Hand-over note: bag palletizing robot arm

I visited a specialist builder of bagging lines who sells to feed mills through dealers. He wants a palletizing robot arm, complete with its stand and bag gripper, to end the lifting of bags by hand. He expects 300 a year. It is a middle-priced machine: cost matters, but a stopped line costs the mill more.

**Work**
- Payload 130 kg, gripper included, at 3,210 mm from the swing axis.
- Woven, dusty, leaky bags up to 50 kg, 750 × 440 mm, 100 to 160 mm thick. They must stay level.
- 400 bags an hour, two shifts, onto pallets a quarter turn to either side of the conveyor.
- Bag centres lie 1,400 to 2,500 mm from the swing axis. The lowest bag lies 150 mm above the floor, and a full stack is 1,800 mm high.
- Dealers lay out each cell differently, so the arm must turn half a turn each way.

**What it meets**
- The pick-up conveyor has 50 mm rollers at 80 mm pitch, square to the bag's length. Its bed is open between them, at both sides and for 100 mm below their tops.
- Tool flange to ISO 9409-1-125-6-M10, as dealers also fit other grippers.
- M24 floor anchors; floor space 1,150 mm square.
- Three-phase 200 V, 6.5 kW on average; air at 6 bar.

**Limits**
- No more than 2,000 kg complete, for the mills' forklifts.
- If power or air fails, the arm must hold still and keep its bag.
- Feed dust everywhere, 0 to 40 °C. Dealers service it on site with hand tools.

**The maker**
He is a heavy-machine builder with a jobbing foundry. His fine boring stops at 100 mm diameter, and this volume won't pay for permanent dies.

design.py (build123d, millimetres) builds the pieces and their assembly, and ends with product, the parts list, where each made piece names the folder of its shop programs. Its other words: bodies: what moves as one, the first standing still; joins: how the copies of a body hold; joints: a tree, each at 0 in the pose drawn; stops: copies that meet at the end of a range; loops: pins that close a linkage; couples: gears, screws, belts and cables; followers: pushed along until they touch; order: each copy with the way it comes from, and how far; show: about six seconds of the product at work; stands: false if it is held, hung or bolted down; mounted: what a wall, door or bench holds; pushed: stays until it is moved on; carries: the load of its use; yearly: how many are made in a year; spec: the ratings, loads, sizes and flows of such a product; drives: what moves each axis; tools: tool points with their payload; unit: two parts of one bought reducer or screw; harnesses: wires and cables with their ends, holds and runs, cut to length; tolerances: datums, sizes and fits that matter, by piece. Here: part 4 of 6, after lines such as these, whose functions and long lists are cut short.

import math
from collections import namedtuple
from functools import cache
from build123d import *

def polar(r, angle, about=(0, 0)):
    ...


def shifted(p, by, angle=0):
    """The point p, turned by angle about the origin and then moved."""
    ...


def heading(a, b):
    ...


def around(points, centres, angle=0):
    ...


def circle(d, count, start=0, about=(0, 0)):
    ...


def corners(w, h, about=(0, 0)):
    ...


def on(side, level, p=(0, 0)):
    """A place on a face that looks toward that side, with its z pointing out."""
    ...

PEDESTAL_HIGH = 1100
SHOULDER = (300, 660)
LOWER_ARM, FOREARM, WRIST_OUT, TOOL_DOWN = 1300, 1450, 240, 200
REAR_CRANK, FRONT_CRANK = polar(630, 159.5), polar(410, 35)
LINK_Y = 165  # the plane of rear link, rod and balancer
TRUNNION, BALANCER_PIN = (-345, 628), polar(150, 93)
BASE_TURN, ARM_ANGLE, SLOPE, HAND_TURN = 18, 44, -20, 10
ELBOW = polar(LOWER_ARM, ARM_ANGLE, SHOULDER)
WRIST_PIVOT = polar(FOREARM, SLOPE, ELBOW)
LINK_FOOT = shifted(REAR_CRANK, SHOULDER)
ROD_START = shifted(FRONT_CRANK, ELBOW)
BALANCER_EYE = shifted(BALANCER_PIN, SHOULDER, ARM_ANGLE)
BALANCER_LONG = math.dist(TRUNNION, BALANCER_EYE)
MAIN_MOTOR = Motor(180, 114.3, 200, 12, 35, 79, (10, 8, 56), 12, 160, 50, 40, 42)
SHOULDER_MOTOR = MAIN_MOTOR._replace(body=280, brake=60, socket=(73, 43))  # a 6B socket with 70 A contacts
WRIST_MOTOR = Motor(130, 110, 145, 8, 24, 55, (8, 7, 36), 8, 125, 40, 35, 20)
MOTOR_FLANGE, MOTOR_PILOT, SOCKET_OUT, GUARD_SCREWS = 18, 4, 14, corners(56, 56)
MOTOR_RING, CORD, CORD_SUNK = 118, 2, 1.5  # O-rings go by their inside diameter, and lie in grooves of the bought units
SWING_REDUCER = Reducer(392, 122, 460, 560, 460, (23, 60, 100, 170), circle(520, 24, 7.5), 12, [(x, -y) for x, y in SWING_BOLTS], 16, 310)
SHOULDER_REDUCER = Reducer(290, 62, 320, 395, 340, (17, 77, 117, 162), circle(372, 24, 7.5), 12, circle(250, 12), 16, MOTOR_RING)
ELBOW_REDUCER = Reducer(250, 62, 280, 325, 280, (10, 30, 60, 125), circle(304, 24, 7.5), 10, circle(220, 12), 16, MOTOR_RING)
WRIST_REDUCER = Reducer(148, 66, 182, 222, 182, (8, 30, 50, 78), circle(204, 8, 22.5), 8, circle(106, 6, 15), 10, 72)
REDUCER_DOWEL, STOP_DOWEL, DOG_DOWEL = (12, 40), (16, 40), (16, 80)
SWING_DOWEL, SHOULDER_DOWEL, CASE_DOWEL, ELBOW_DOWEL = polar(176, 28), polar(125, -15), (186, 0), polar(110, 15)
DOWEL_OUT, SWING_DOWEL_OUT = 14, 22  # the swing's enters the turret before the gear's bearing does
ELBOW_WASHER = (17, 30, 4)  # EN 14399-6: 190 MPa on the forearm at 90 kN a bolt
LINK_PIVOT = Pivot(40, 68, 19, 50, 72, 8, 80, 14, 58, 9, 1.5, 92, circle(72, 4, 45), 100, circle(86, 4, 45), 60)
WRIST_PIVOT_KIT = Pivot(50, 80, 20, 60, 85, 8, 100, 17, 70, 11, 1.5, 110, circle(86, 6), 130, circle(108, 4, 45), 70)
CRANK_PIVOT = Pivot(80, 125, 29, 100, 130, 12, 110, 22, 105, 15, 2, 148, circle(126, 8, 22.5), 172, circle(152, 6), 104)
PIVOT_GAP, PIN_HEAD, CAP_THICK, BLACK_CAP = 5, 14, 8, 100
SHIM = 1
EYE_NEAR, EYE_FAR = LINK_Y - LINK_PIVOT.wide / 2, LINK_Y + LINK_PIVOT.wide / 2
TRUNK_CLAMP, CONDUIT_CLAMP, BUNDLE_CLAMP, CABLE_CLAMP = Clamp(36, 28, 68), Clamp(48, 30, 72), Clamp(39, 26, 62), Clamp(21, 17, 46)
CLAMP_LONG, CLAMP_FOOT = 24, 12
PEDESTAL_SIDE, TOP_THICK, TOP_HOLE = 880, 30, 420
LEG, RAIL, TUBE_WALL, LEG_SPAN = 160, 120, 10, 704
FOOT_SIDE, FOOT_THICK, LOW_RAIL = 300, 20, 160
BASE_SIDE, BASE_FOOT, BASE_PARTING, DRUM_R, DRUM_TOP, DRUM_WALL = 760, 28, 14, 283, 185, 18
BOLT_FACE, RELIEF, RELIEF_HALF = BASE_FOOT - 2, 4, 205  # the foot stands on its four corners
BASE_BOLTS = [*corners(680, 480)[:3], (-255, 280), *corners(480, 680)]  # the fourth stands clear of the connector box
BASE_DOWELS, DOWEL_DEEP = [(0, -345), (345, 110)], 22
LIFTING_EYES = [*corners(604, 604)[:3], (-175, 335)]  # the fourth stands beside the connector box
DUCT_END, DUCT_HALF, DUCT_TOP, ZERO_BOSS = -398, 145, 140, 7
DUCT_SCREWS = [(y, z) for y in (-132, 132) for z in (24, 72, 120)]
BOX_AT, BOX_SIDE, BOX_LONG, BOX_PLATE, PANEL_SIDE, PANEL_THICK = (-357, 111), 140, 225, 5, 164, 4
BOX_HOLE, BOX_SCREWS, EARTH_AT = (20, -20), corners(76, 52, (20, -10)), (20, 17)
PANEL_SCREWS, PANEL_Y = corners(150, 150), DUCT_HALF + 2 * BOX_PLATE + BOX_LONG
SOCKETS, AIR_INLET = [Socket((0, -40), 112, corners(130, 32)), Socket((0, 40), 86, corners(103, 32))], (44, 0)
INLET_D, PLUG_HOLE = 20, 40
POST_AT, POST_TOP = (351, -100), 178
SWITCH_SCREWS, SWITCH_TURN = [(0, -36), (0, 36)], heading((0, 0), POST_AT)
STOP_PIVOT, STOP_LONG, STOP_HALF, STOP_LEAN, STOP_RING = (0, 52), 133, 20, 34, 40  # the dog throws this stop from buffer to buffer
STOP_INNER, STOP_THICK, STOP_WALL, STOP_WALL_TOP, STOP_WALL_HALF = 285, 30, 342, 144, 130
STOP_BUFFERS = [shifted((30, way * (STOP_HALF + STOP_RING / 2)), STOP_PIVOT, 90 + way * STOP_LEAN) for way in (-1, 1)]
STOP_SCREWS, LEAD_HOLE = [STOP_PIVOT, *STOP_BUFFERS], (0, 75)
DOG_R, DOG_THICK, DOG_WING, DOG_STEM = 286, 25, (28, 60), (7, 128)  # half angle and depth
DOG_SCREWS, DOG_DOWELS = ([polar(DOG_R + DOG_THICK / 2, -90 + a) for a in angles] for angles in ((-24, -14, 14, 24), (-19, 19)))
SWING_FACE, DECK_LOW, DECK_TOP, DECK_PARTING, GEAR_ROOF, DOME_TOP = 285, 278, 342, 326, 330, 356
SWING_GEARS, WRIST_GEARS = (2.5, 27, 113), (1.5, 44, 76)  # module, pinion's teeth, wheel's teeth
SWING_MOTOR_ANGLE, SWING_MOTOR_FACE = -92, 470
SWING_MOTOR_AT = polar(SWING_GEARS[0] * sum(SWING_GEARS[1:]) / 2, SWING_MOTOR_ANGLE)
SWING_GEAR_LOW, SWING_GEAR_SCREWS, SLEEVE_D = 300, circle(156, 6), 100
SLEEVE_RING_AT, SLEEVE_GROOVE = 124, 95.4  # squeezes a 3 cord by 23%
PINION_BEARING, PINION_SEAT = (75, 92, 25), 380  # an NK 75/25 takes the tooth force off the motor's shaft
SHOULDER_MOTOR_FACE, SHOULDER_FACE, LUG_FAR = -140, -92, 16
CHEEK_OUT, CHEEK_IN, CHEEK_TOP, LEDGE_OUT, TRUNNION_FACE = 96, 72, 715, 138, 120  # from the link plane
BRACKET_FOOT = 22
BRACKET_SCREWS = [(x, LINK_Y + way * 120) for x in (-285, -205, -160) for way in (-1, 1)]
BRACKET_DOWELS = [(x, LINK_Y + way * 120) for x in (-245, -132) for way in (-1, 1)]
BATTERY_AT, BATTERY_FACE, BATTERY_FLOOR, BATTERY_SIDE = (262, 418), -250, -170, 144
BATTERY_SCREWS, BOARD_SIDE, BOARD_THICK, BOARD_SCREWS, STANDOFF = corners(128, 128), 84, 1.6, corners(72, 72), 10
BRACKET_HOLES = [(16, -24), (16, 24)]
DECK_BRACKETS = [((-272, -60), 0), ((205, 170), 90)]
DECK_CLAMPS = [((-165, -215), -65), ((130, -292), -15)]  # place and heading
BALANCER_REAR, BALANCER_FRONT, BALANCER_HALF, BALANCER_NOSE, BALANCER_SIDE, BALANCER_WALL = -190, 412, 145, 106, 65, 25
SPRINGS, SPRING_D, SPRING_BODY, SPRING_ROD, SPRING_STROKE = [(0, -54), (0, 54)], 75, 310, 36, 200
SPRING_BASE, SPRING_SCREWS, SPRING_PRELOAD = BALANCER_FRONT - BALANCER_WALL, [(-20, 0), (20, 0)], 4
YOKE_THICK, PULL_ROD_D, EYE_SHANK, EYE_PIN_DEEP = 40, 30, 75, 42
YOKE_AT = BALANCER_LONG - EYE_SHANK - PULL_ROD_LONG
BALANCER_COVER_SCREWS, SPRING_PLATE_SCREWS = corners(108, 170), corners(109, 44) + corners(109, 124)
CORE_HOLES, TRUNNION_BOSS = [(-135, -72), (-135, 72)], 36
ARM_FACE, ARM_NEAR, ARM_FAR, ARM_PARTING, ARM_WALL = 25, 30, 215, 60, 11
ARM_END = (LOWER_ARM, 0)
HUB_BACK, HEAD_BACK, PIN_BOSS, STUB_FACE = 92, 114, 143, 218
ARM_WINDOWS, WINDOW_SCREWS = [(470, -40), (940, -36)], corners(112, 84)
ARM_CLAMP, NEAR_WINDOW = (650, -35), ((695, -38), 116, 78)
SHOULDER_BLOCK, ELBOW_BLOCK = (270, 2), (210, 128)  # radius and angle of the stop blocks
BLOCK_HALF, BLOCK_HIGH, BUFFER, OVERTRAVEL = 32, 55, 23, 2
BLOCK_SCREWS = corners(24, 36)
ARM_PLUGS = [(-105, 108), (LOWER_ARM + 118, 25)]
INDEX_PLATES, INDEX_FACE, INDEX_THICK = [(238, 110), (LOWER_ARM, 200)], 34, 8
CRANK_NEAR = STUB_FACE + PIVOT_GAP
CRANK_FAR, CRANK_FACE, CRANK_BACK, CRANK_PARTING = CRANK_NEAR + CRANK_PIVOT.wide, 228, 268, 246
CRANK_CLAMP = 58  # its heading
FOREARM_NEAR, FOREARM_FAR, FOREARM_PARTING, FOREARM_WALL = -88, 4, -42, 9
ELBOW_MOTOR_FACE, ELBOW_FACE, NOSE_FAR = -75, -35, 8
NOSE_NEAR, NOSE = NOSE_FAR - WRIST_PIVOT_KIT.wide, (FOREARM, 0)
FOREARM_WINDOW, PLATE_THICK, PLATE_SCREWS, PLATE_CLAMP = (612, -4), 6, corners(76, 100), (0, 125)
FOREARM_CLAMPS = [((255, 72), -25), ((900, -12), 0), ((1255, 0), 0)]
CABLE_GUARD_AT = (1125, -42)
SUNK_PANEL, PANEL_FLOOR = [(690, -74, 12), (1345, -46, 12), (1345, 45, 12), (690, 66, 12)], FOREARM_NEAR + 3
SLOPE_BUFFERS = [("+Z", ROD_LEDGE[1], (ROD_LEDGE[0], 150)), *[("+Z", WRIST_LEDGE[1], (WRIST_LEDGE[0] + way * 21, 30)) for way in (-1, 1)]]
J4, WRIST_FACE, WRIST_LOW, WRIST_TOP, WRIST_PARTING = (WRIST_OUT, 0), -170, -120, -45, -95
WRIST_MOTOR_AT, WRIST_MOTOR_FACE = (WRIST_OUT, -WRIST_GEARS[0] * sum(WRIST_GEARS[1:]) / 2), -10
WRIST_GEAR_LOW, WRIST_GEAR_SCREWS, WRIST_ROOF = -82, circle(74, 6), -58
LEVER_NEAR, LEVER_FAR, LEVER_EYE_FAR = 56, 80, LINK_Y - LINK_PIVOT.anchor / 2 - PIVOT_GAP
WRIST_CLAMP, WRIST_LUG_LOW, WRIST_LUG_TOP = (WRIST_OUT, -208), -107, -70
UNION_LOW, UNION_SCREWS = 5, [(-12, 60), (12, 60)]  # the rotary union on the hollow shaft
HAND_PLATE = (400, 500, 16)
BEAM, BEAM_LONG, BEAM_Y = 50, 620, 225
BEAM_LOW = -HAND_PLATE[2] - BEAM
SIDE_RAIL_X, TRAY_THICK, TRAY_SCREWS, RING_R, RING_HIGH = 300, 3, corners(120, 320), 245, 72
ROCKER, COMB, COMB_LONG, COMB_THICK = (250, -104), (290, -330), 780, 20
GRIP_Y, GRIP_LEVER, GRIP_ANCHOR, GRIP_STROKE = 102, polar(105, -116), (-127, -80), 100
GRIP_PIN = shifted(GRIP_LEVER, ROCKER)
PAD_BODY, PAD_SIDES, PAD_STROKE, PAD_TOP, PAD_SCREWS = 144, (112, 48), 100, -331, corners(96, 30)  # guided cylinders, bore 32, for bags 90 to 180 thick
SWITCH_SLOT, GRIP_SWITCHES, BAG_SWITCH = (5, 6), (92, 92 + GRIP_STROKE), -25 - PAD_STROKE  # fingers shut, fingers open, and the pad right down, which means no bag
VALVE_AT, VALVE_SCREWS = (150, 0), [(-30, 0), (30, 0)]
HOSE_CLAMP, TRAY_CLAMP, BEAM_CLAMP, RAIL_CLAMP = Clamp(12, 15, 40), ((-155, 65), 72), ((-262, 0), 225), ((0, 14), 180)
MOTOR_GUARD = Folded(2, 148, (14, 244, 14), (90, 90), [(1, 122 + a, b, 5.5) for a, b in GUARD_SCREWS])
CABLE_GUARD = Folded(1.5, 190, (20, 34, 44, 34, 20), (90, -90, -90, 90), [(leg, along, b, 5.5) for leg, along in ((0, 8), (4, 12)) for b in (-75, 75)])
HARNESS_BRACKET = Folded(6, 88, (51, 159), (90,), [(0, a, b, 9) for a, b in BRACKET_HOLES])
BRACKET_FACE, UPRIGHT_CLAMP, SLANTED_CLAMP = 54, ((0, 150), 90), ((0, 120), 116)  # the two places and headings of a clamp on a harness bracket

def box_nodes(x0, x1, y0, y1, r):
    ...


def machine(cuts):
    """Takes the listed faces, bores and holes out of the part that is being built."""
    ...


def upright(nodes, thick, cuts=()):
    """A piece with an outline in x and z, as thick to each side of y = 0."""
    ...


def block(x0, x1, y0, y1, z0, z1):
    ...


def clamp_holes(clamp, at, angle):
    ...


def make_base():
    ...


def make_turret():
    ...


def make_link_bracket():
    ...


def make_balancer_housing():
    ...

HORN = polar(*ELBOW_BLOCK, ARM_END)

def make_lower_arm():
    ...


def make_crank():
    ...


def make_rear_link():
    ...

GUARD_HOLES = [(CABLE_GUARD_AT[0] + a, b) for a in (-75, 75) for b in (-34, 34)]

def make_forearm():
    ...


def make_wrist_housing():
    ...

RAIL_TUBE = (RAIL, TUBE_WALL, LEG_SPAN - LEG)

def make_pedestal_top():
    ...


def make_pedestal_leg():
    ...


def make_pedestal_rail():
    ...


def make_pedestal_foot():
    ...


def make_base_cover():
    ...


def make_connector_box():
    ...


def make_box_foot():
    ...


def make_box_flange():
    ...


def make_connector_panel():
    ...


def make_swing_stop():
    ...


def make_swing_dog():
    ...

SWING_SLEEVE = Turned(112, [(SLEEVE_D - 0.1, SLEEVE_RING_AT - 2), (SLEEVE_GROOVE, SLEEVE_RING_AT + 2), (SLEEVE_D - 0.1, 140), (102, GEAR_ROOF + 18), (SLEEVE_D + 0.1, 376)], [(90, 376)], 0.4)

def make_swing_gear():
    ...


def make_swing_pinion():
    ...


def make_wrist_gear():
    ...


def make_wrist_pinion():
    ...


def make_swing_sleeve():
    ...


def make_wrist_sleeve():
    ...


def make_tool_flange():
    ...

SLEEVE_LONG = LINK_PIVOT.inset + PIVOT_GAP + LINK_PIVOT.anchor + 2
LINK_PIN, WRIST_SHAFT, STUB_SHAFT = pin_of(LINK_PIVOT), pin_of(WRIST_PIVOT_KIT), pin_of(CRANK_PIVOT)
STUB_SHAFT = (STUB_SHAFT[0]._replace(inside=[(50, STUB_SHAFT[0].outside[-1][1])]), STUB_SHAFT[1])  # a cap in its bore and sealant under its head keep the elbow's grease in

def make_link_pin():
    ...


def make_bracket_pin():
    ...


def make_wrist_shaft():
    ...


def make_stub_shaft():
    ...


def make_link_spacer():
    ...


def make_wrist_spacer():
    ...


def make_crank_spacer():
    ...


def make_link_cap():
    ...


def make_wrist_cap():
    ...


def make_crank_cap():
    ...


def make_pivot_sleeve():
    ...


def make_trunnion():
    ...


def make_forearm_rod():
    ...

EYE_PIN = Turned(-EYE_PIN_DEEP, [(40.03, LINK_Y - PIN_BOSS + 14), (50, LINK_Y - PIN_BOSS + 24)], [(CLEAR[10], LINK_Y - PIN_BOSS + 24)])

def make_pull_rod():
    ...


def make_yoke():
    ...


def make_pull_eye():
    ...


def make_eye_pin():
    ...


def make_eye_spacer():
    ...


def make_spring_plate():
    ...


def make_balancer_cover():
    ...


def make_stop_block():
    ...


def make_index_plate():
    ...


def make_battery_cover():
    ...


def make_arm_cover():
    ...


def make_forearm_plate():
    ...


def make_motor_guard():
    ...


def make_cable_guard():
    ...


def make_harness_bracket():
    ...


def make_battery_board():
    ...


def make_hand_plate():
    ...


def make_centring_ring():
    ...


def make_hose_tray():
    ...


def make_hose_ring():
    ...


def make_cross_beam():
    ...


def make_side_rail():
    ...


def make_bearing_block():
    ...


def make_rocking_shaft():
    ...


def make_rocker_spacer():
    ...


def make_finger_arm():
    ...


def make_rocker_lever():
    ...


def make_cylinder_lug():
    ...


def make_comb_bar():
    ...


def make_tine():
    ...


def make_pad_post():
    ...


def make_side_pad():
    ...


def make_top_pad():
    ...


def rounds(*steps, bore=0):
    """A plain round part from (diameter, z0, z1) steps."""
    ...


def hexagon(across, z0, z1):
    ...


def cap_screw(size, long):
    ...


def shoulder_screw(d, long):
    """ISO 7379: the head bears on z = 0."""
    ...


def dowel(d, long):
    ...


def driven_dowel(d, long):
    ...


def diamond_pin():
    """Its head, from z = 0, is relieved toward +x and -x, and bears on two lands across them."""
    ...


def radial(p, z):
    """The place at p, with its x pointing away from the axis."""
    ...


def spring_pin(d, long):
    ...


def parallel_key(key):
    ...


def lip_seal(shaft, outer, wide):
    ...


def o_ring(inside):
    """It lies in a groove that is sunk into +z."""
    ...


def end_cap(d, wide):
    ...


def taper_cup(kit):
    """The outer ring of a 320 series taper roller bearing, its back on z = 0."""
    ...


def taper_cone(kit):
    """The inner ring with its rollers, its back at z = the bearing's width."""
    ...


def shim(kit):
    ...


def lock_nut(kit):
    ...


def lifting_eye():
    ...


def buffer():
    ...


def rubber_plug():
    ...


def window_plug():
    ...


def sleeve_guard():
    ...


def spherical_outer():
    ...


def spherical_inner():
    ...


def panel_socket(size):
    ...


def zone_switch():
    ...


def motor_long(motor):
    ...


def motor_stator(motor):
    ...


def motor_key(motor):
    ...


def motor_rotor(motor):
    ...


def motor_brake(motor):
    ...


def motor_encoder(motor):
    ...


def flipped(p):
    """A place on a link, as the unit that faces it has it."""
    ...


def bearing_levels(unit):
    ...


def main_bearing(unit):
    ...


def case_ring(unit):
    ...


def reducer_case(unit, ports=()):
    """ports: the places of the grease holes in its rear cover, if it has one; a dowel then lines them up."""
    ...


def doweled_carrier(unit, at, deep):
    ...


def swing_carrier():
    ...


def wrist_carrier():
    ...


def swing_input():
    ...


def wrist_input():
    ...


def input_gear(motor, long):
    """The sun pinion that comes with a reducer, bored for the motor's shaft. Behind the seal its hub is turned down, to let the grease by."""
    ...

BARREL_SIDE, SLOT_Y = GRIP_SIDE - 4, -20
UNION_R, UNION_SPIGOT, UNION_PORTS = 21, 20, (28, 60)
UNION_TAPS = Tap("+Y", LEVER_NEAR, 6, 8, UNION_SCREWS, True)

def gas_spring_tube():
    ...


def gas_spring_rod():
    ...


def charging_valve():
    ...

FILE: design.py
def union_stator():
    with BuildPart() as stator:  # its torque arm is screwed to the wrist's lever, and has a rubber bush
        add(rounds((2 * UNION_R, 5, 78)))
        add(block(-4, 4, 15, LEVER_NEAR, 50, 70))
        add(Pos(0, LEVER_NEAR - 4, 0) * upright(box_nodes(-20, 20, 50, 70, 3), 8))
        add([on("+X", UNION_R, (0, z)) * rounds((d, -3, 8)) for d, z in zip((16, 18), UNION_PORTS)])
        add(rounds((20.1, 4, 50), (28.1, 49.95, 60.05)), mode=Mode.SUBTRACT)
        machine([UNION_TAPS])
    return stator.part


def link_frame(origin, angle=0, y=0):
    return Pos(origin[0], y, PEDESTAL_HIGH + origin[1]) * Rot(0, -angle, 0)


def up(z):
    return Pos(0, 0, z)


def spin(angle):
    return Rot(0, 0, angle)


def mesh_angle(count, toward):
    """The turn that brings a gap of a wheel to face its pinion."""
    return toward + 180 / count


def pivot_bearings(kit):
    """The places of a pivot's two bearings, back to back."""
    return [on("-Z", kit.inset + kit.ring), up(kit.wide - kit.inset - kit.ring)]


def channel_seat(sheet):
    """Lays the inside of a channel's web on z = 0, with its flanges down."""
    return Pos((sheet.legs[1] + sheet.thick) / 2, 0, sheet.thick / 2 - sheet.legs[0]) * Rot(0, -90, 0)


def shim_seat(kit):
    return up(kit.wide - kit.inset - kit.ring - SHIM)


PEDESTAL = spin(BASE_TURN)
TURRET = up(PEDESTAL_HIGH)
BASE = TURRET * PEDESTAL
ARM, FORE, CRANK, WRIST = link_frame(SHOULDER, ARM_ANGLE), link_frame(ELBOW, SLOPE), link_frame(ELBOW), link_frame(WRIST_PIVOT)
LINK, ROD = link_frame(LINK_FOOT, ARM_ANGLE), link_frame(ROD_START, SLOPE, LINK_Y)
BALANCER = link_frame(TRUNNION, heading(TRUNNION, BALANCER_EYE), LINK_Y)
HAND = WRIST * Pos(*J4, -TOOL_DOWN) * spin(HAND_TURN)
SIDES = [HAND, HAND * spin(180)]
ROCKERS = [side * Pos(ROCKER[0], 0, ROCKER[1]) for side in SIDES]
SHAFTS = [rocker * Plane((0, 0, 0), (0, 0, 1), (0, -1, 0)).location for rocker in ROCKERS]
COMBS = [side * Pos(COMB[0], 0, COMB[1] - COMB_THICK) for side in SIDES]
GRIPS = [side * Pos(GRIP_ANCHOR[0], GRIP_Y, GRIP_ANCHOR[1]) * Rot(0, -heading(GRIP_ANCHOR, GRIP_PIN), 0) for side in SIDES]
BLOCKS = [rocker * spin(turn) * Pos(0, BEAM_Y, 0) for rocker in ROCKERS for turn in (0, 180)]
BEAMS = [side * Pos(0, BEAM_Y, BEAM_LOW) for side in SIDES]
PADS = [HAND * Pos(0, y, 0) for y in (BEAM_Y, -BEAM_Y)]
VALVES = HAND * Pos(*VALVE_AT, -HAND_PLATE[2])
TANK = HAND * up(TRAY_THICK)
SWITCHES = [*[grip * on("+Z", BARREL_SIDE / 2, (x, SLOT_Y)) for grip in GRIPS for x in GRIP_SWITCHES], PADS[0] * on("-Y", -PAD_SIDES[1] / 2, (0, BEAM_LOW + BAG_SWITCH)) * spin(90)]

MOTOR_1 = TURRET * on("+Z", SWING_MOTOR_FACE, SWING_MOTOR_AT) * spin(180)
MOTOR_2 = TURRET * on("-Y", SHOULDER_MOTOR_FACE, SHOULDER) * spin(-90)
MOTOR_3 = FORE * on("-Y", ELBOW_MOTOR_FACE) * spin(180)
MOTOR_4 = WRIST * on("+Z", WRIST_MOTOR_FACE, WRIST_MOTOR_AT)
ROTOR_1, ROTOR_2, ROTOR_3, ROTOR_4 = MOTOR_1 * spin(SWING_MOTOR_ANGLE), MOTOR_2, MOTOR_3, MOTOR_4 * spin(90)
WHEEL_1, WHEEL_4 = TURRET * spin(mesh_angle(SWING_GEARS[2], SWING_MOTOR_ANGLE)), WRIST * Pos(*J4) * spin(mesh_angle(WRIST_GEARS[2], -90))
CASE_1, CARRIER_1 = BASE * on("-Z", SWING_FACE), TURRET * on("-Z", SWING_FACE)
CASE_2, CARRIER_2 = ARM * on("+Y", SHOULDER_FACE), TURRET * on("+Y", SHOULDER_FACE, SHOULDER)
CASE_3, CARRIER_3 = ARM * on("+Y", ELBOW_FACE, ARM_END), FORE * on("+Y", ELBOW_FACE)
CASE_4, CARRIER_4 = WRIST * on("+Z", WRIST_FACE, J4), HAND * up(TOOL_DOWN + WRIST_FACE)
GUARDS = [MOTOR_2 * up(motor_long(SHOULDER_MOTOR)), MOTOR_3 * up(motor_long(MAIN_MOTOR))]

PIVOT_A, PIVOT_B, PIVOT_C = TURRET * on("+Y", EYE_NEAR, LINK_FOOT), CRANK * on("-Y", EYE_FAR, REAR_CRANK), CRANK * on("-Y", EYE_FAR, FRONT_CRANK)
PIVOT_D, PIVOT_W, PIVOT_E = ROD * on("-Y", LEVER_EYE_FAR - LINK_Y, NOSE), WRIST * on("-Y", NOSE_FAR), ARM * on("+Y", CRANK_NEAR, ARM_END)
EYE_B, EYE_C = LINK * on("-Y", EYE_FAR, ARM_END), ROD * on("-Y", EYE_FAR - LINK_Y)
EYE_D, EYE_W, EYE_E = WRIST * on("-Y", LEVER_EYE_FAR, FRONT_CRANK), FORE * on("-Y", NOSE_FAR, NOSE), CRANK * on("+Y", CRANK_NEAR)
TRUNNIONS = [TURRET * on("+Y", LINK_Y - TRUNNION_FACE, TRUNNION), TURRET * on("-Y", LINK_Y + TRUNNION_FACE, TRUNNION)]
EYE_SEAT = ARM * on("+Y", PIN_BOSS, BALANCER_PIN)
STOP_BLOCKS = [ARM * on("-Y", ARM_FACE, polar(*SHOULDER_BLOCK)) * spin(SHOULDER_BLOCK[1]), ARM * on("-Y", ARM_FACE, HORN) * spin(ELBOW_BLOCK[1])]
INDEXES = [ARM * on("-Y", INDEX_FACE, p) * spin(heading(hub, p)) for p, hub in zip(INDEX_PLATES, ((0, 0), ARM_END))]
BRACKETS = [TURRET * on("+Z", DECK_TOP, p) * spin(angle) for p, angle in DECK_BRACKETS]
BATTERY = TURRET * on("-Y", BATTERY_FLOOR, BATTERY_AT)
PLATE = FORE * on("-Y", FOREARM_NEAR, FOREARM_WINDOW)
PANEL = [BASE * on("+Y", PANEL_Y + PANEL_THICK, shifted(p, BOX_AT)) for p in (SOCKETS[0].at, SOCKETS[1].at, AIR_INLET)]
EARTH = BASE * on("+Y", DUCT_HALF + BOX_PLATE, shifted(EARTH_AT, BOX_AT))
SWITCH = BASE * Pos(*POST_AT, POST_TOP) * spin(SWITCH_TURN)
UNION, UNION_SHAFT = WRIST * Pos(*J4, UNION_LOW), HAND * up(TOOL_DOWN + UNION_LOW)
BUSH = BASE * on("+Y", DUCT_HALF, shifted(BOX_HOLE, BOX_AT))

# Clamps in the order in which the harness passes them; it runs along each one's +x.
TRUNK_HOLD = BRACKETS[0] * on("+X", BRACKET_FACE, UPRIGHT_CLAMP[0]) * spin(-UPRIGHT_CLAMP[1])
BUNDLE_HOLDS = [BRACKETS[1] * on("+X", BRACKET_FACE, SLANTED_CLAMP[0]) * spin(SLANTED_CLAMP[1]), ARM * on("+Y", ARM_FAR, ARM_CLAMP)]
CONDUIT_HOLDS = [CRANK * on("+Y", CRANK_FAR + CAP_THICK) * spin(-CRANK_CLAMP), FORE * on("-Y", FOREARM_NEAR, FOREARM_CLAMPS[0][0]) * spin(FOREARM_CLAMPS[0][1])]
CABLE_HOLDS = [*[TURRET * on("+Z", DECK_TOP, p) * spin(angle) for p, angle in DECK_CLAMPS], PLATE * on("+Z", PLATE_THICK, PLATE_CLAMP),
               *[FORE * on("-Y", PANEL_FLOOR, p) * spin(angle) for p, angle in FOREARM_CLAMPS[1:]], WRIST * on("+Z", WRIST_LUG_TOP, WRIST_CLAMP)]
HOSE_HOLDS = [face * Pos(*p) * spin(angle) for face, (p, angle) in ((TANK, TRAY_CLAMP), (BEAMS[1] * up(BEAM), BEAM_CLAMP), (HAND * Pos(SIDE_RAIL_X, 0, BEAM_LOW + BEAM), RAIL_CLAMP))]


def clamp_screws(clamp, holds):
    return [hold * Pos(*p, CLAMP_FOOT) for hold in holds for p in clamp_holes(clamp, (0, 0), 0)]


if __name__ == "__main__":
    pedestal_foot = make_pedestal_foot()
    pedestal_leg = make_pedestal_leg()
    pedestal_rail = make_pedestal_rail()
    pedestal_top = make_pedestal_top()
    base = make_base()
    base_cover = make_base_cover()
    box_foot = make_box_foot()
    connector_box = make_connector_box()
    box_flange = make_box_flange()
    connector_panel = make_connector_panel()
    swing_stop = make_swing_stop()
    swing_gear = make_swing_gear()
    swing_pinion = make_swing_pinion()
    turret = make_turret()
    swing_sleeve = make_swing_sleeve()
    swing_dog = make_swing_dog()
    link_bracket = make_link_bracket()
    battery_board = make_battery_board()
    battery_cover = make_battery_cover()
    harness_bracket = make_harness_bracket()
    lower_arm = make_lower_arm()
    arm_cover = make_arm_cover()
    stop_block = make_stop_block()
    index_plate = make_index_plate()
    balancer_housing = make_balancer_housing()
    balancer_cover = make_balancer_cover()
    spring_plate = make_spring_plate()
    trunnion = make_trunnion()
    yoke = make_yoke()
    pull_rod = make_pull_rod()
    pull_eye = make_pull_eye()
    eye_spacer = make_eye_spacer()
    eye_pin = make_eye_pin()
    forearm = make_forearm()
    motor_guard = make_motor_guard()
    forearm_plate = make_forearm_plate()
    cable_guard = make_cable_guard()
    crank = make_crank()
    rear_link = make_rear_link()
    forearm_rod = make_forearm_rod()
    wrist_housing = make_wrist_housing()
    bracket_pin = make_bracket_pin()
    pivot_sleeve = make_pivot_sleeve()
    link_pin = make_link_pin()
    link_spacer = make_link_spacer()
    link_cap = make_link_cap()
    wrist_shaft = make_wrist_shaft()
    wrist_spacer = make_wrist_spacer()
    wrist_cap = make_wrist_cap()
    stub_shaft = make_stub_shaft()
    crank_spacer = make_crank_spacer()
    crank_cap = make_crank_cap()
    wrist_gear = make_wrist_gear()
    wrist_pinion = make_wrist_pinion()
    tool_flange = make_tool_flange()
    wrist_sleeve = make_wrist_sleeve()
    hand_plate = make_hand_plate()
    centring_ring = make_centring_ring()
    hose_tray = make_hose_tray()
    hose_ring = make_hose_ring()
    cross_beam = make_cross_beam()

    side_rail = make_side_rail()
    bearing_block = make_bearing_block()
    cylinder_lug = make_cylinder_lug()
    rocking_shaft = make_rocking_shaft()
    rocker_lever = make_rocker_lever()
    finger_arm = make_finger_arm()
    rocker_spacer = make_rocker_spacer()
    comb_bar = make_comb_bar()
    tine = make_tine()
    pad_post = make_pad_post()
    side_pad = make_side_pad()
    top_pad = make_top_pad()
    assembly = Compound(children=[
        *[PEDESTAL * Pos(*p) * pedestal_foot for p in corners(LEG_SPAN, LEG_SPAN)],  # Pedestal foot
        *[PEDESTAL * Pos(*p, FOOT_THICK) * pedestal_leg for p in corners(LEG_SPAN, LEG_SPAN)],  # Pedestal leg
        *[PEDESTAL * spin(90 * k) * Pos(-RAIL_TUBE[2] / 2, -LEG_SPAN / 2 - 10, z) * Rot(0, 90, 0) * pedestal_rail for z in (LOW_RAIL, PEDESTAL_HIGH - TOP_THICK - RAIL / 2) for k in range(4)],  # Pedestal rail
        BASE * up(-TOP_THICK) * pedestal_top,  # Pedestal top-1
        *[BASE * Pos(*p, -DOWEL_DEEP) * dowel(12, 40) for p in BASE_DOWELS],  # Base dowel
        BASE * base,  # Base-1
        *[BASE * Pos(*p, BOLT_FACE) * cap_screw(20, 55) for p in BASE_BOLTS],  # Base bolt
        *[BASE * Pos(*p, BOLT_FACE) * spin(heading((0, 0), p)) * lifting_eye() for p in LIFTING_EYES],  # Lifting eye
        BASE * on("+X", DUCT_END - 3) * base_cover,  # Base cover-1
        *[BASE * on("-X", DUCT_END - 3, p) * cap_screw(6, 12) for p in DUCT_SCREWS],  # Cover screw
        BASE * on("-Y", DUCT_HALF + BOX_PLATE, BOX_AT) * box_foot,  # Box foot-1
        BASE * on("+Y", DUCT_HALF + BOX_PLATE, BOX_AT) * connector_box,  # Connector box-1
        BASE * on("-Y", PANEL_Y, BOX_AT) * box_flange,  # Box flange-1
        *[BASE * on("+Y", DUCT_HALF + BOX_PLATE, p) * cap_screw(6, 16) for p in around(BOX_SCREWS, [BOX_AT])],  # Plate screw
        EARTH * rounds((12, 0, 1.6), bore=6.4),  # Earth washer-1
        EARTH * up(1.6) * cap_screw(6, 16),  # Earth screw-1
        BUSH * rounds((53, -3, 0), (51, -8, BOX_PLATE), (58, BOX_PLATE, 16), bore=TRUNK_CLAMP.bore),  # Strain relief bush-1
        BASE * on("-Y", PANEL_Y + PANEL_THICK, BOX_AT) * connector_panel,  # Connector panel-1
        *[BASE * on("+Y", PANEL_Y + PANEL_THICK, p) * cap_screw(5, 10) for p in around(PANEL_SCREWS, [BOX_AT])],  # Panel screw
        PANEL[0] * panel_socket(SOCKETS[0]),  # Power socket-1
        PANEL[1] * panel_socket(SOCKETS[1]),  # Signal socket-1
        *[place * Pos(*p, 4) * cap_screw(4, 8) for place, socket in zip(PANEL, SOCKETS) for p in socket.screws],  # Socket screw
        PANEL[2] * (rounds((INLET_D, -20, 0), (25, 0, 18)) - rounds((12, 0, 18))),  # Air inlet-1
        PANEL[2] * up(-PANEL_THICK - 4) * (hexagon(24, 0, 4) - rounds((INLET_D, 0, 4))),  # Air inlet nut-1
        SWITCH * zone_switch(),  # Zone switch-1
        *[SWITCH * Pos(*p, 20) * cap_screw(6, 30) for p in SWITCH_SCREWS],  # Switch screw
        BASE * on("+X", DRUM_R - 0.8, LEAD_HOLE) * rounds((18.8, -12, 0), (24, 0, 3), bore=6.2),  # Lead grommet-1
        *[BASE * on("+Y", STOP_WALL, p) * shoulder_screw(20, 60) for p in STOP_SCREWS],  # Stop pin
        *[BASE * on("+Y", STOP_INNER, p) * rounds((STOP_RING, 0, STOP_THICK), bore=19.4) for p in STOP_BUFFERS],  # Stop ring
        BASE * on("-Y", STOP_INNER + STOP_THICK, STOP_PIVOT) * spin(90 - STOP_LEAN) * swing_stop,  # Swing stop-1
        CASE_1 * reducer_case(SWING_REDUCER),  # Swing reducer case-1
        *[CASE_1 * up(z) * main_bearing(SWING_REDUCER) for z in bearing_levels(SWING_REDUCER)],  # Swing main bearing
        CARRIER_1 * swing_carrier(),  # Swing reducer carrier-1
        WHEEL_1 * swing_input(),  # Swing reducer input-1
        *[CASE_1 * on("-Z", SWING_REDUCER.levels[1], p) * cap_screw(12, 60) for p in SWING_REDUCER.case_holes],  # Swing case bolt
        *[CARRIER_1 * on("+Z", 135, p) * cap_screw(16, 160) for p in SWING_REDUCER.carrier_holes],  # Swing carrier bolt
        CARRIER_1 * radial(flipped(SWING_DOWEL), -SWING_DOWEL_OUT) * diamond_pin(),  # Reducer dowel-1
        MOTOR_1 * motor_stator(MAIN_MOTOR),  # Swing motor stator-1
        MOTOR_1 * motor_brake(MAIN_MOTOR),  # Swing motor brake-1
        MOTOR_1 * motor_encoder(MAIN_MOTOR),  # Swing motor encoder-1
        ROTOR_1 * motor_rotor(MAIN_MOTOR),  # Swing motor rotor-1
        CASE_1 * on("-Z", SWING_REDUCER.levels[2]) * o_ring(case_ring(SWING_REDUCER)),  # Swing case O-ring-1
        CARRIER_1 * o_ring(SWING_REDUCER.carrier_ring),  # Swing carrier O-ring-1
        MOTOR_1 * o_ring(MOTOR_RING),  # Flange O-ring-1
        *[MOTOR_1 * Pos(*p, MOTOR_FLANGE) * cap_screw(12, 35) for p in circle(MAIN_MOTOR.bolts, 4, 45)],  # Motor bolt
        ROTOR_1 * motor_key(MAIN_MOTOR) * parallel_key(MAIN_MOTOR.key),  # Motor key-1
        ROTOR_1 * on("-Z", -95) * cap_screw(12, 40),  # Pinion bolt, thread lock-1
        MOTOR_1 * on("-Z", -20) * lip_seal(80, 100, 10),  # Swing input seal-1
        WHEEL_1 * up(SWING_GEAR_LOW) * swing_gear,  # Swing gear-1
        *[WHEEL_1 * Pos(*p, SWING_GEAR_LOW + 10) * cap_screw(8, 20) for p in SWING_GEAR_SCREWS],  # Gear screw, thread lock
        *[TURRET * up(z) * (rounds((150, 0, 16), bore=132.1) - rounds((143.1, 3.95, 12.05))) for z in (SWING_FACE - 16, GEAR_ROOF)],  # Gear bearing outer ring
        *[TURRET * up(z) * rounds((132, 0, 16), (143, 4, 12), bore=120) for z in (SWING_FACE - 16, GEAR_ROOF)],  # Gear bearing inner ring
        ROTOR_1 * swing_pinion,  # Swing pinion-1
        TURRET * on("-Z", PINION_SEAT, SWING_MOTOR_AT) * rounds((PINION_BEARING[1], 0, PINION_BEARING[2]), bore=PINION_BEARING[0]),  # Pinion bearing-1
        TURRET * turret,  # Turret-1
        TURRET * swing_sleeve,  # Swing sleeve-1
        TURRET * up(SLEEVE_RING_AT) * Torus((SLEEVE_GROOVE + 3) / 2, 1.5),  # Sleeve O-ring-1
        *[TURRET * on(side, z) * sleeve_guard() for side, z in (("-Z", SWING_SLEEVE.start), ("+Z", SWING_SLEEVE.outside[-1][1]))],  # Sleeve guard
        TURRET * swing_dog,  # Swing dog-1
        *[TURRET * on("-Z", DECK_LOW - DOG_WING[1], p) * cap_screw(12, 80) for p in DOG_SCREWS],  # Dog bolt
        *[TURRET * Pos(*p, DECK_LOW - DOG_WING[1]) * driven_dowel(*DOG_DOWEL) for p in DOG_DOWELS],  # Dog dowel
        TURRET * link_bracket,  # Link bracket-1
        TURRET * Pos(*BRACKET_DOWELS[0], CHEEK_TOP - 12) * dowel(8, 28),  # Bracket dowel-1
        TURRET * Pos(*BRACKET_DOWELS[1], CHEEK_TOP - 12) * spring_pin(8, 28),  # Bracket spring pin-1
        *[TURRET * Pos(*p, CHEEK_TOP + BRACKET_FOOT) * cap_screw(12, 40) for p in BRACKET_SCREWS],  # Bracket bolt
        *[BATTERY * Pos(*p) * (hexagon(5.5, 0, STANDOFF) + rounds((3, -6, 0)) - rounds((3, 3, STANDOFF))) for p in BOARD_SCREWS],  # Board standoff
        BATTERY * up(STANDOFF) * battery_board,  # Battery board-1
        *[BATTERY * Pos(*p, STANDOFF + BOARD_THICK) * cap_screw(3, 6) for p in BOARD_SCREWS],  # Board screw
        TURRET * on("-X", BATTERY_AT[0] - 80, (-222, BATTERY_AT[1] - 20)) * rounds((28, -14, 0), (30, -12, -10), (30, -7, -5), (34, 0, 3), bore=7),  # Battery grommet-1
        TURRET * on("-Y", BATTERY_FACE, BATTERY_AT) * battery_cover,  # Battery cover-1
        *[TURRET * on("-Y", BATTERY_FACE - 2, p) * cap_screw(5, 10) for p in around(BATTERY_SCREWS, [BATTERY_AT])],  # Panel screw
        *[place * harness_bracket for place in BRACKETS],  # Harness bracket
        *[place * Pos(*p, HARNESS_BRACKET.thick) * cap_screw(8, 20) for place in BRACKETS for p in BRACKET_HOLES],  # Bracket screw
        CASE_2 * reducer_case(SHOULDER_REDUCER, ARM_PLUGS[:1]),  # Shoulder reducer case-1
        *[CASE_2 * up(z) * main_bearing(SHOULDER_REDUCER) for z in bearing_levels(SHOULDER_REDUCER)],  # Shoulder main bearing
        CARRIER_2 * doweled_carrier(SHOULDER_REDUCER, SHOULDER_DOWEL, DOWEL_OUT + 2),  # Shoulder reducer carrier-1
        ROTOR_2 * input_gear(SHOULDER_MOTOR, 209),  # Shoulder reducer input-1
        *[CASE_2 * on("-Z", SHOULDER_REDUCER.levels[1], p) * cap_screw(12, 60) for p in SHOULDER_REDUCER.case_holes],  # Shoulder case bolt
        *[CARRIER_2 * on("-Z", -31, p) * cap_screw(16, 55) for p in SHOULDER_REDUCER.carrier_holes],  # Shoulder carrier bolt
        CARRIER_2 * radial(flipped(SHOULDER_DOWEL), DOWEL_OUT) * on("-Z", 0) * diamond_pin(),  # Reducer dowel-2
        CASE_2 * on("-Z", SHOULDER_REDUCER.levels[2] + DOWEL_OUT, flipped(CASE_DOWEL)) * diamond_pin(),  # Reducer dowel-3
        MOTOR_2 * motor_stator(SHOULDER_MOTOR),  # Shoulder motor stator-1
        MOTOR_2 * motor_brake(SHOULDER_MOTOR),  # Shoulder motor brake-1
        MOTOR_2 * motor_encoder(SHOULDER_MOTOR),  # Shoulder motor encoder-1
        ROTOR_2 * motor_rotor(SHOULDER_MOTOR),  # Shoulder motor rotor-1
        CASE_2 * on("-Z", SHOULDER_REDUCER.levels[2]) * o_ring(case_ring(SHOULDER_REDUCER)),  # Shoulder case O-ring-1
        CARRIER_2 * o_ring(SHOULDER_REDUCER.carrier_ring),  # Flange O-ring-2
        MOTOR_2 * o_ring(MOTOR_RING),  # Flange O-ring-3
        *[MOTOR_2 * Pos(*p, MOTOR_FLANGE) * cap_screw(12, 35) for p in circle(SHOULDER_MOTOR.bolts, 4, 45)],  # Motor bolt
        ROTOR_2 * motor_key(SHOULDER_MOTOR) * parallel_key(SHOULDER_MOTOR.key),  # Motor key-2
        ROTOR_2 * on("-Z", -95) * cap_screw(12, 40),  # Pinion bolt, thread lock-2
        MOTOR_2 * on("-Z", -22) * lip_seal(60, 80, 8),  # Shoulder input seal-1
        ARM * lower_arm,  # Lower arm-1
        *[ARM * on("+Y", ARM_FAR, p) * arm_cover for p in ARM_WINDOWS],  # Arm cover
        ARM * on("-Y", ARM_NEAR, NEAR_WINDOW[0]) * window_plug(),  # Window plug-1
        *[ARM * on("+Y", ARM_FAR + 2, p) * cap_screw(5, 10) for p in around(WINDOW_SCREWS, ARM_WINDOWS)],  # Panel screw
        *[place * stop_block for place in STOP_BLOCKS],  # Stop block
        *[place * Pos(*p, BLOCK_HIGH - 11) * cap_screw(10, 60) for place in STOP_BLOCKS for p in BLOCK_SCREWS],  # Block bolt
        *[place * up(-STOP_DOWEL[1] / 2) * driven_dowel(*STOP_DOWEL) for place in STOP_BLOCKS],  # Stop dowel
        *[place * index_plate for place in INDEXES],  # Index plate
        *[place * up(INDEX_THICK) * cap_screw(6, 16) for place in INDEXES],  # Index screw
        *[place * on(side, way * BLOCK_HALF, (0, 30)) * buffer() for place in STOP_BLOCKS for side, way in (("-Y", -1), ("+Y", 1))],  # Buffer
        BALANCER * balancer_housing,  # Balancer housing-1
        BALANCER * on("-X", BALANCER_REAR) * balancer_cover,  # Balancer cover-1
        *[BALANCER * on("-X", BALANCER_REAR - 6, p) * cap_screw(6, 16) for p in BALANCER_COVER_SCREWS],  # Plate screw
        *[BALANCER * on(side, way * (BALANCER_SIDE - 2), p) * rubber_plug() for side, way in (("-Y", -1), ("+Y", 1)) for p in CORE_HOLES],  # Hole plug
        *[place * up(TRUNNION_FACE - BALANCER_SIDE + 14) * spherical_outer() for place in TRUNNIONS],  # Trunnion bearing outer ring
        *[place * up(TRUNNION_FACE - BALANCER_SIDE + 14) * spherical_inner() for place in TRUNNIONS],  # Trunnion bearing inner ring
        *[place * trunnion for place in TRUNNIONS],  # Trunnion
        *[place * on("-Z", 8 - PIN_HEAD, p) * cap_screw(8, 20) for place in TRUNNIONS for p in LINK_PIVOT.head_screws],  # Pin screw
        BALANCER * on("+X", SPRING_BASE) * spring_plate,  # Spring plate-1
        *[BALANCER * on("+X", BALANCER_FRONT, p) * cap_screw(8, 45) for p in SPRING_PLATE_SCREWS],  # Spring plate screw
        BALANCER * on("+X", SPRING_BASE) * rounds((PULL_ROD_D + 4.08, 0, BALANCER_WALL), bore=PULL_ROD_D + 0.08),  # Rod bush-1
        *[BALANCER * on("-X", SPRING_BASE, p) * gas_spring_tube() for p in SPRINGS],  # Gas spring tube
        *[BALANCER * on("+X", YOKE_AT, p) * gas_spring_rod() for p in SPRINGS],  # Gas spring rod
        *[BALANCER * on("+X", BALANCER_FRONT, p) * cap_screw(8, 35) for p in around(SPRING_SCREWS, SPRINGS)],  # Spring screw
        *[BALANCER * on("+X", SPRING_BASE, p) * charging_valve() for p in SPRINGS],  # Charging valve
        BALANCER * on("-X", YOKE_AT) * yoke,  # Yoke-1
        *[BALANCER * on("-X", YOKE_AT - YOKE_THICK, p) * cap_screw(8, 50) for p in SPRINGS],  # Yoke screw
        BALANCER * on("+X", YOKE_AT) * pull_rod,  # Pull rod-1
        BALANCER * on("-X", YOKE_AT - YOKE_THICK) * (hexagon(36, 0, 21.5) - rounds((24, 0, 21.5))),  # Pull rod nut, thread lock-1
        BALANCER * Pos(BALANCER_LONG, 0, 0) * pull_eye,  # Pull eye-1
        EYE_SEAT * up(LINK_Y - PIN_BOSS) * spherical_outer(),  # Eye bearing outer ring-1
        EYE_SEAT * up(LINK_Y - PIN_BOSS) * spherical_inner(),  # Eye bearing inner ring-1
        EYE_SEAT * eye_spacer,  # Eye spacer-1
        EYE_SEAT * eye_pin,  # Eye pin-1
        EYE_SEAT * up(EYE_PIN.outside[-1][1]) * cap_screw(10, 100),  # Eye pin screw, thread lock-1
        CASE_3 * reducer_case(ELBOW_REDUCER),  # Elbow reducer case-1
        *[CASE_3 * up(z) * main_bearing(ELBOW_REDUCER) for z in bearing_levels(ELBOW_REDUCER)],  # Elbow main bearing
        CARRIER_3 * doweled_carrier(ELBOW_REDUCER, ELBOW_DOWEL, REDUCER_DOWEL[1] - DOWEL_OUT),  # Elbow reducer carrier-1
        ROTOR_3 * input_gear(MAIN_MOTOR, 160),  # Elbow reducer input-1
        *[CASE_3 * on("-Z", ELBOW_REDUCER.levels[1], p) * cap_screw(10, 50) for p in ELBOW_REDUCER.case_holes],  # Elbow case bolt
        *[CARRIER_3 * on("-Z", -23, p) * cap_screw(16, 45) for p in ELBOW_REDUCER.carrier_holes],  # Elbow carrier bolt
        *[CARRIER_3 * Pos(*p, -23) * rounds((ELBOW_WASHER[1], 0, ELBOW_WASHER[2]), bore=ELBOW_WASHER[0]) for p in ELBOW_REDUCER.carrier_holes],  # Elbow washer
        CARRIER_3 * radial(flipped(ELBOW_DOWEL), -DOWEL_OUT) * diamond_pin(),  # Reducer dowel-4
        MOTOR_3 * motor_stator(MAIN_MOTOR),  # Elbow motor stator-1
        MOTOR_3 * motor_brake(MAIN_MOTOR),  # Elbow motor brake-1
        MOTOR_3 * motor_encoder(MAIN_MOTOR),  # Elbow motor encoder-1
        ROTOR_3 * motor_rotor(MAIN_MOTOR),  # Elbow motor rotor-1
        CASE_3 * on("-Z", ELBOW_REDUCER.levels[2]) * o_ring(case_ring(ELBOW_REDUCER)),  # Elbow case O-ring-1
        CARRIER_3 * o_ring(ELBOW_REDUCER.carrier_ring),  # Flange O-ring-4
        MOTOR_3 * o_ring(MOTOR_RING),  # Flange O-ring-5
        *[MOTOR_3 * Pos(*p, MOTOR_FLANGE) * cap_screw(12, 35) for p in circle(MAIN_MOTOR.bolts, 4, 45)],  # Motor bolt
        ROTOR_3 * motor_key(MAIN_MOTOR) * parallel_key(MAIN_MOTOR.key),  # Motor key-3
        ROTOR_3 * on("-Z", -95) * cap_screw(12, 40),  # Pinion bolt, thread lock-3
        MOTOR_3 * on("-Z", -22) * lip_seal(60, 80, 8),  # Elbow input seal-1
        FORE * forearm,  # Forearm-1
        GUARDS[0] * channel_seat(MOTOR_GUARD) * motor_guard,  # Motor guard-1
        *[GUARDS[0] * Pos(*p, MOTOR_GUARD.thick) * cap_screw(5, 10) for p in GUARD_SCREWS],  # Panel screw
        GUARDS[1] * channel_seat(MOTOR_GUARD) * motor_guard,  # Motor guard-2
        *[GUARDS[1] * Pos(*p, MOTOR_GUARD.thick) * cap_screw(5, 10) for p in GUARD_SCREWS],  # Panel screw
        PLATE * forearm_plate,  # Forearm plate-1
        *[PLATE * Pos(*p, PLATE_THICK) * cap_screw(6, 16) for p in PLATE_SCREWS],  # Plate screw
        FORE * on("-Y", PANEL_FLOOR, CABLE_GUARD_AT) * spin(90) * cable_guard,  # Cable guard-1
        *[FORE * on("-Y", PANEL_FLOOR - CABLE_GUARD.thick, p) * cap_screw(5, 10) for p in GUARD_HOLES],  # Panel screw
        CRANK * crank,  # Crank-1
        LINK * rear_link,  # Rear link-1
        ROD * forearm_rod,  # Forearm rod-1
        WRIST * wrist_housing,  # Wrist housing-1
        *[FORE * on(*seat) * buffer() for seat in SLOPE_BUFFERS],  # Buffer
        PIVOT_A * bracket_pin,  # Bracket pin-1
        *[PIVOT_A * on("-Z", 8 - PIN_HEAD - PIVOT_GAP - LINK_PIVOT.anchor, p) * cap_screw(8, 20) for p in LINK_PIVOT.head_screws],  # Pin screw
        *[PIVOT_A * place * taper_cup(LINK_PIVOT) for place in pivot_bearings(LINK_PIVOT)],  # Link bearing outer ring
        *[PIVOT_A * place * taper_cone(LINK_PIVOT) for place in pivot_bearings(LINK_PIVOT)],  # Link bearing inner ring
        *[PIVOT_A * place * lip_seal(LINK_PIVOT.body, LINK_PIVOT.mouth, LINK_PIVOT.seal) for place in (up(2), on("-Z", LINK_PIVOT.wide - 2))],  # Link seal
        PIVOT_A * up(LINK_PIVOT.inset + LINK_PIVOT.ring) * link_spacer,  # Link spacer-1
        PIVOT_A * shim_seat(LINK_PIVOT) * shim(LINK_PIVOT),  # Link shim-1
        PIVOT_A * up(LINK_PIVOT.wide - LINK_PIVOT.inset + SLEEVE_LONG) * lock_nut(LINK_PIVOT),  # Link lock nut-1
        PIVOT_A * up(LINK_PIVOT.wide - LINK_PIVOT.inset) * pivot_sleeve,  # Pivot sleeve-1
        PIVOT_B * link_pin,  # Link pin-1
        *[PIVOT_B * on("-Z", 8 - PIN_HEAD - PIVOT_GAP - LINK_PIVOT.anchor, p) * cap_screw(8, 20) for p in LINK_PIVOT.head_screws],  # Pin screw
        *[PIVOT_B * place * taper_cup(LINK_PIVOT) for place in pivot_bearings(LINK_PIVOT)],  # Link bearing outer ring
        *[PIVOT_B * place * taper_cone(LINK_PIVOT) for place in pivot_bearings(LINK_PIVOT)],  # Link bearing inner ring
        PIVOT_B * up(2) * lip_seal(LINK_PIVOT.body, LINK_PIVOT.mouth, LINK_PIVOT.seal),  # Link seal-3
        PIVOT_B * up(LINK_PIVOT.inset + LINK_PIVOT.ring) * link_spacer,  # Link spacer-2
        PIVOT_B * shim_seat(LINK_PIVOT) * shim(LINK_PIVOT),  # Link shim-2
        PIVOT_B * up(LINK_PIVOT.wide - LINK_PIVOT.inset) * lock_nut(LINK_PIVOT),  # Link lock nut-2
        EYE_B * link_cap,  # Link cap-1
        *[EYE_B * Pos(*p, LINK_PIVOT.wide + CAP_THICK - 5) * cap_screw(5, 12) for p in LINK_PIVOT.cap_screws],  # Cap screw
        PIVOT_C * link_pin,  # Link pin-2
        *[PIVOT_C * on("-Z", 8 - PIN_HEAD - PIVOT_GAP - LINK_PIVOT.anchor, p) * cap_screw(8, 20) for p in LINK_PIVOT.head_screws],  # Pin screw
        *[PIVOT_C * place * taper_cup(LINK_PIVOT) for place in pivot_bearings(LINK_PIVOT)],  # Link bearing outer ring
        *[PIVOT_C * place * taper_cone(LINK_PIVOT) for place in pivot_bearings(LINK_PIVOT)],  # Link bearing inner ring
        PIVOT_C * up(2) * lip_seal(LINK_PIVOT.body, LINK_PIVOT.mouth, LINK_PIVOT.seal),  # Link seal-4
        PIVOT_C * up(LINK_PIVOT.inset + LINK_PIVOT.ring) * link_spacer,  # Link spacer-3
        PIVOT_C * shim_seat(LINK_PIVOT) * shim(LINK_PIVOT),  # Link shim-3
        PIVOT_C * up(LINK_PIVOT.wide - LINK_PIVOT.inset) * lock_nut(LINK_PIVOT),  # Link lock nut-3
        EYE_C * link_cap,  # Link cap-2
        *[EYE_C * Pos(*p, LINK_PIVOT.wide + CAP_THICK - 5) * cap_screw(5, 12) for p in LINK_PIVOT.cap_screws],  # Cap screw

        PIVOT_D * link_pin,  # Link pin-3
        *[PIVOT_D * on("-Z", 8 - PIN_HEAD - PIVOT_GAP - LINK_PIVOT.anchor, p) * cap_screw(8, 20) for p in LINK_PIVOT.head_screws],  # Pin screw
        *[PIVOT_D * place * taper_cup(LINK_PIVOT) for place in pivot_bearings(LINK_PIVOT)],  # Link bearing outer ring
        *[PIVOT_D * place * taper_cone(LINK_PIVOT) for place in pivot_bearings(LINK_PIVOT)],  # Link bearing inner ring
        PIVOT_D * up(2) * lip_seal(LINK_PIVOT.body, LINK_PIVOT.mouth, LINK_PIVOT.seal),  # Link seal-5
        PIVOT_D * up(LINK_PIVOT.inset + LINK_PIVOT.ring) * link_spacer,  # Link spacer-4
        PIVOT_D * shim_seat(LINK_PIVOT) * shim(LINK_PIVOT),  # Link shim-4
        PIVOT_D * up(LINK_PIVOT.wide - LINK_PIVOT.inset) * lock_nut(LINK_PIVOT),  # Link lock nut-4
        EYE_D * link_cap,  # Link cap-3
        *[EYE_D * Pos(*p, LINK_PIVOT.wide + CAP_THICK - 5) * cap_screw(5, 12) for p in LINK_PIVOT.cap_screws],  # Cap screw
        PIVOT_W * wrist_shaft,  # Wrist shaft-1
        *[PIVOT_W * on("-Z", 8 - PIN_HEAD - PIVOT_GAP - WRIST_PIVOT_KIT.anchor, p) * cap_screw(8, 20) for p in WRIST_PIVOT_KIT.head_screws],  # Pin screw
        *[PIVOT_W * place * taper_cup(WRIST_PIVOT_KIT) for place in pivot_bearings(WRIST_PIVOT_KIT)],  # Wrist bearing outer ring
        *[PIVOT_W * place * taper_cone(WRIST_PIVOT_KIT) for place in pivot_bearings(WRIST_PIVOT_KIT)],  # Wrist bearing inner ring
        PIVOT_W * up(2) * lip_seal(WRIST_PIVOT_KIT.body, WRIST_PIVOT_KIT.mouth, WRIST_PIVOT_KIT.seal),  # Wrist seal-1
        PIVOT_W * up(WRIST_PIVOT_KIT.inset + WRIST_PIVOT_KIT.ring) * wrist_spacer,  # Wrist spacer-1
        PIVOT_W * shim_seat(WRIST_PIVOT_KIT) * shim(WRIST_PIVOT_KIT),  # Wrist shim-1
        PIVOT_W * up(WRIST_PIVOT_KIT.wide - WRIST_PIVOT_KIT.inset) * lock_nut(WRIST_PIVOT_KIT),  # Wrist lock nut-1
        EYE_W * wrist_cap,  # Wrist cap-1
        *[EYE_W * Pos(*p, WRIST_PIVOT_KIT.wide + CAP_THICK - 5) * cap_screw(5, 12) for p in WRIST_PIVOT_KIT.cap_screws],  # Cap screw
        PIVOT_E * stub_shaft,  # Stub shaft-1
        *[PIVOT_E * on("-Z", 8 - PIN_HEAD - PIVOT_GAP - CRANK_PIVOT.anchor, p) * cap_screw(8, 20) for p in CRANK_PIVOT.head_screws],  # Pin screw
        *[PIVOT_E * place * taper_cup(CRANK_PIVOT) for place in pivot_bearings(CRANK_PIVOT)],  # Crank bearing outer ring
        *[PIVOT_E * place * taper_cone(CRANK_PIVOT) for place in pivot_bearings(CRANK_PIVOT)],  # Crank bearing inner ring
        PIVOT_E * up(2) * lip_seal(CRANK_PIVOT.body, CRANK_PIVOT.mouth, CRANK_PIVOT.seal),  # Crank seal-1
        PIVOT_E * up(CRANK_PIVOT.inset + CRANK_PIVOT.ring) * crank_spacer,  # Crank spacer-1
        PIVOT_E * shim_seat(CRANK_PIVOT) * shim(CRANK_PIVOT),  # Crank shim-1
        PIVOT_E * up(CRANK_PIVOT.wide - CRANK_PIVOT.inset) * lock_nut(CRANK_PIVOT),  # Crank lock nut-1
        EYE_E * crank_cap,  # Crank cap-1
        *[EYE_E * Pos(*p, CRANK_PIVOT.wide + CAP_THICK - 5) * cap_screw(5, 12) for p in CRANK_PIVOT.cap_screws],  # Cap screw
        PIVOT_E * up(STUB_SHAFT[0].start + 1) * end_cap(50, 7),  # Stub shaft end cap-1
        CASE_4 * reducer_case(WRIST_REDUCER),  # Wrist reducer case-1
        *[CASE_4 * up(z) * main_bearing(WRIST_REDUCER) for z in bearing_levels(WRIST_REDUCER)],  # Wrist main bearing
        CARRIER_4 * wrist_carrier(),  # Wrist reducer carrier-1
        WHEEL_4 * wrist_input(),  # Wrist reducer input-1
        *[CASE_4 * on("-Z", WRIST_REDUCER.levels[1], p) * cap_screw(8, 35) for p in WRIST_REDUCER.case_holes],  # Wrist case bolt
        *[CARRIER_4 * on("-Z", -19, p) * cap_screw(10, 35) for p in WRIST_REDUCER.carrier_holes],  # Wrist carrier bolt
        MOTOR_4 * motor_stator(WRIST_MOTOR),  # Wrist motor stator-1
        MOTOR_4 * motor_brake(WRIST_MOTOR),  # Wrist motor brake-1
        MOTOR_4 * motor_encoder(WRIST_MOTOR),  # Wrist motor encoder-1
        ROTOR_4 * motor_rotor(WRIST_MOTOR),  # Wrist motor rotor-1
        CASE_4 * on("-Z", WRIST_REDUCER.levels[2]) * o_ring(case_ring(WRIST_REDUCER)),  # Wrist case O-ring-1
        CARRIER_4 * o_ring(WRIST_REDUCER.carrier_ring),  # Wrist carrier O-ring-1
        MOTOR_4 * o_ring(MOTOR_RING),  # Flange O-ring-6
        *[MOTOR_4 * Pos(*p, MOTOR_FLANGE) * cap_screw(8, 30) for p in circle(WRIST_MOTOR.bolts, 4, 45)],  # Wrist motor bolt
        ROTOR_4 * motor_key(WRIST_MOTOR) * parallel_key(WRIST_MOTOR.key),  # Wrist motor key-1
        ROTOR_4 * on("-Z", -64) * cap_screw(8, 25),  # Wrist pinion bolt, thread lock-1
        MOTOR_4 * on("-Z", -16) * lip_seal(70, 90, 10),  # Wrist input seal-1
        WHEEL_4 * up(WRIST_GEAR_LOW) * wrist_gear,  # Wrist gear-1
        *[WHEEL_4 * Pos(*p, WRIST_GEAR_LOW + 16) * cap_screw(5, 25) for p in WRIST_GEAR_SCREWS],  # Wrist gear screw, thread lock
        ROTOR_4 * wrist_pinion,  # Wrist pinion-1
        HAND * tool_flange,  # Tool flange-1
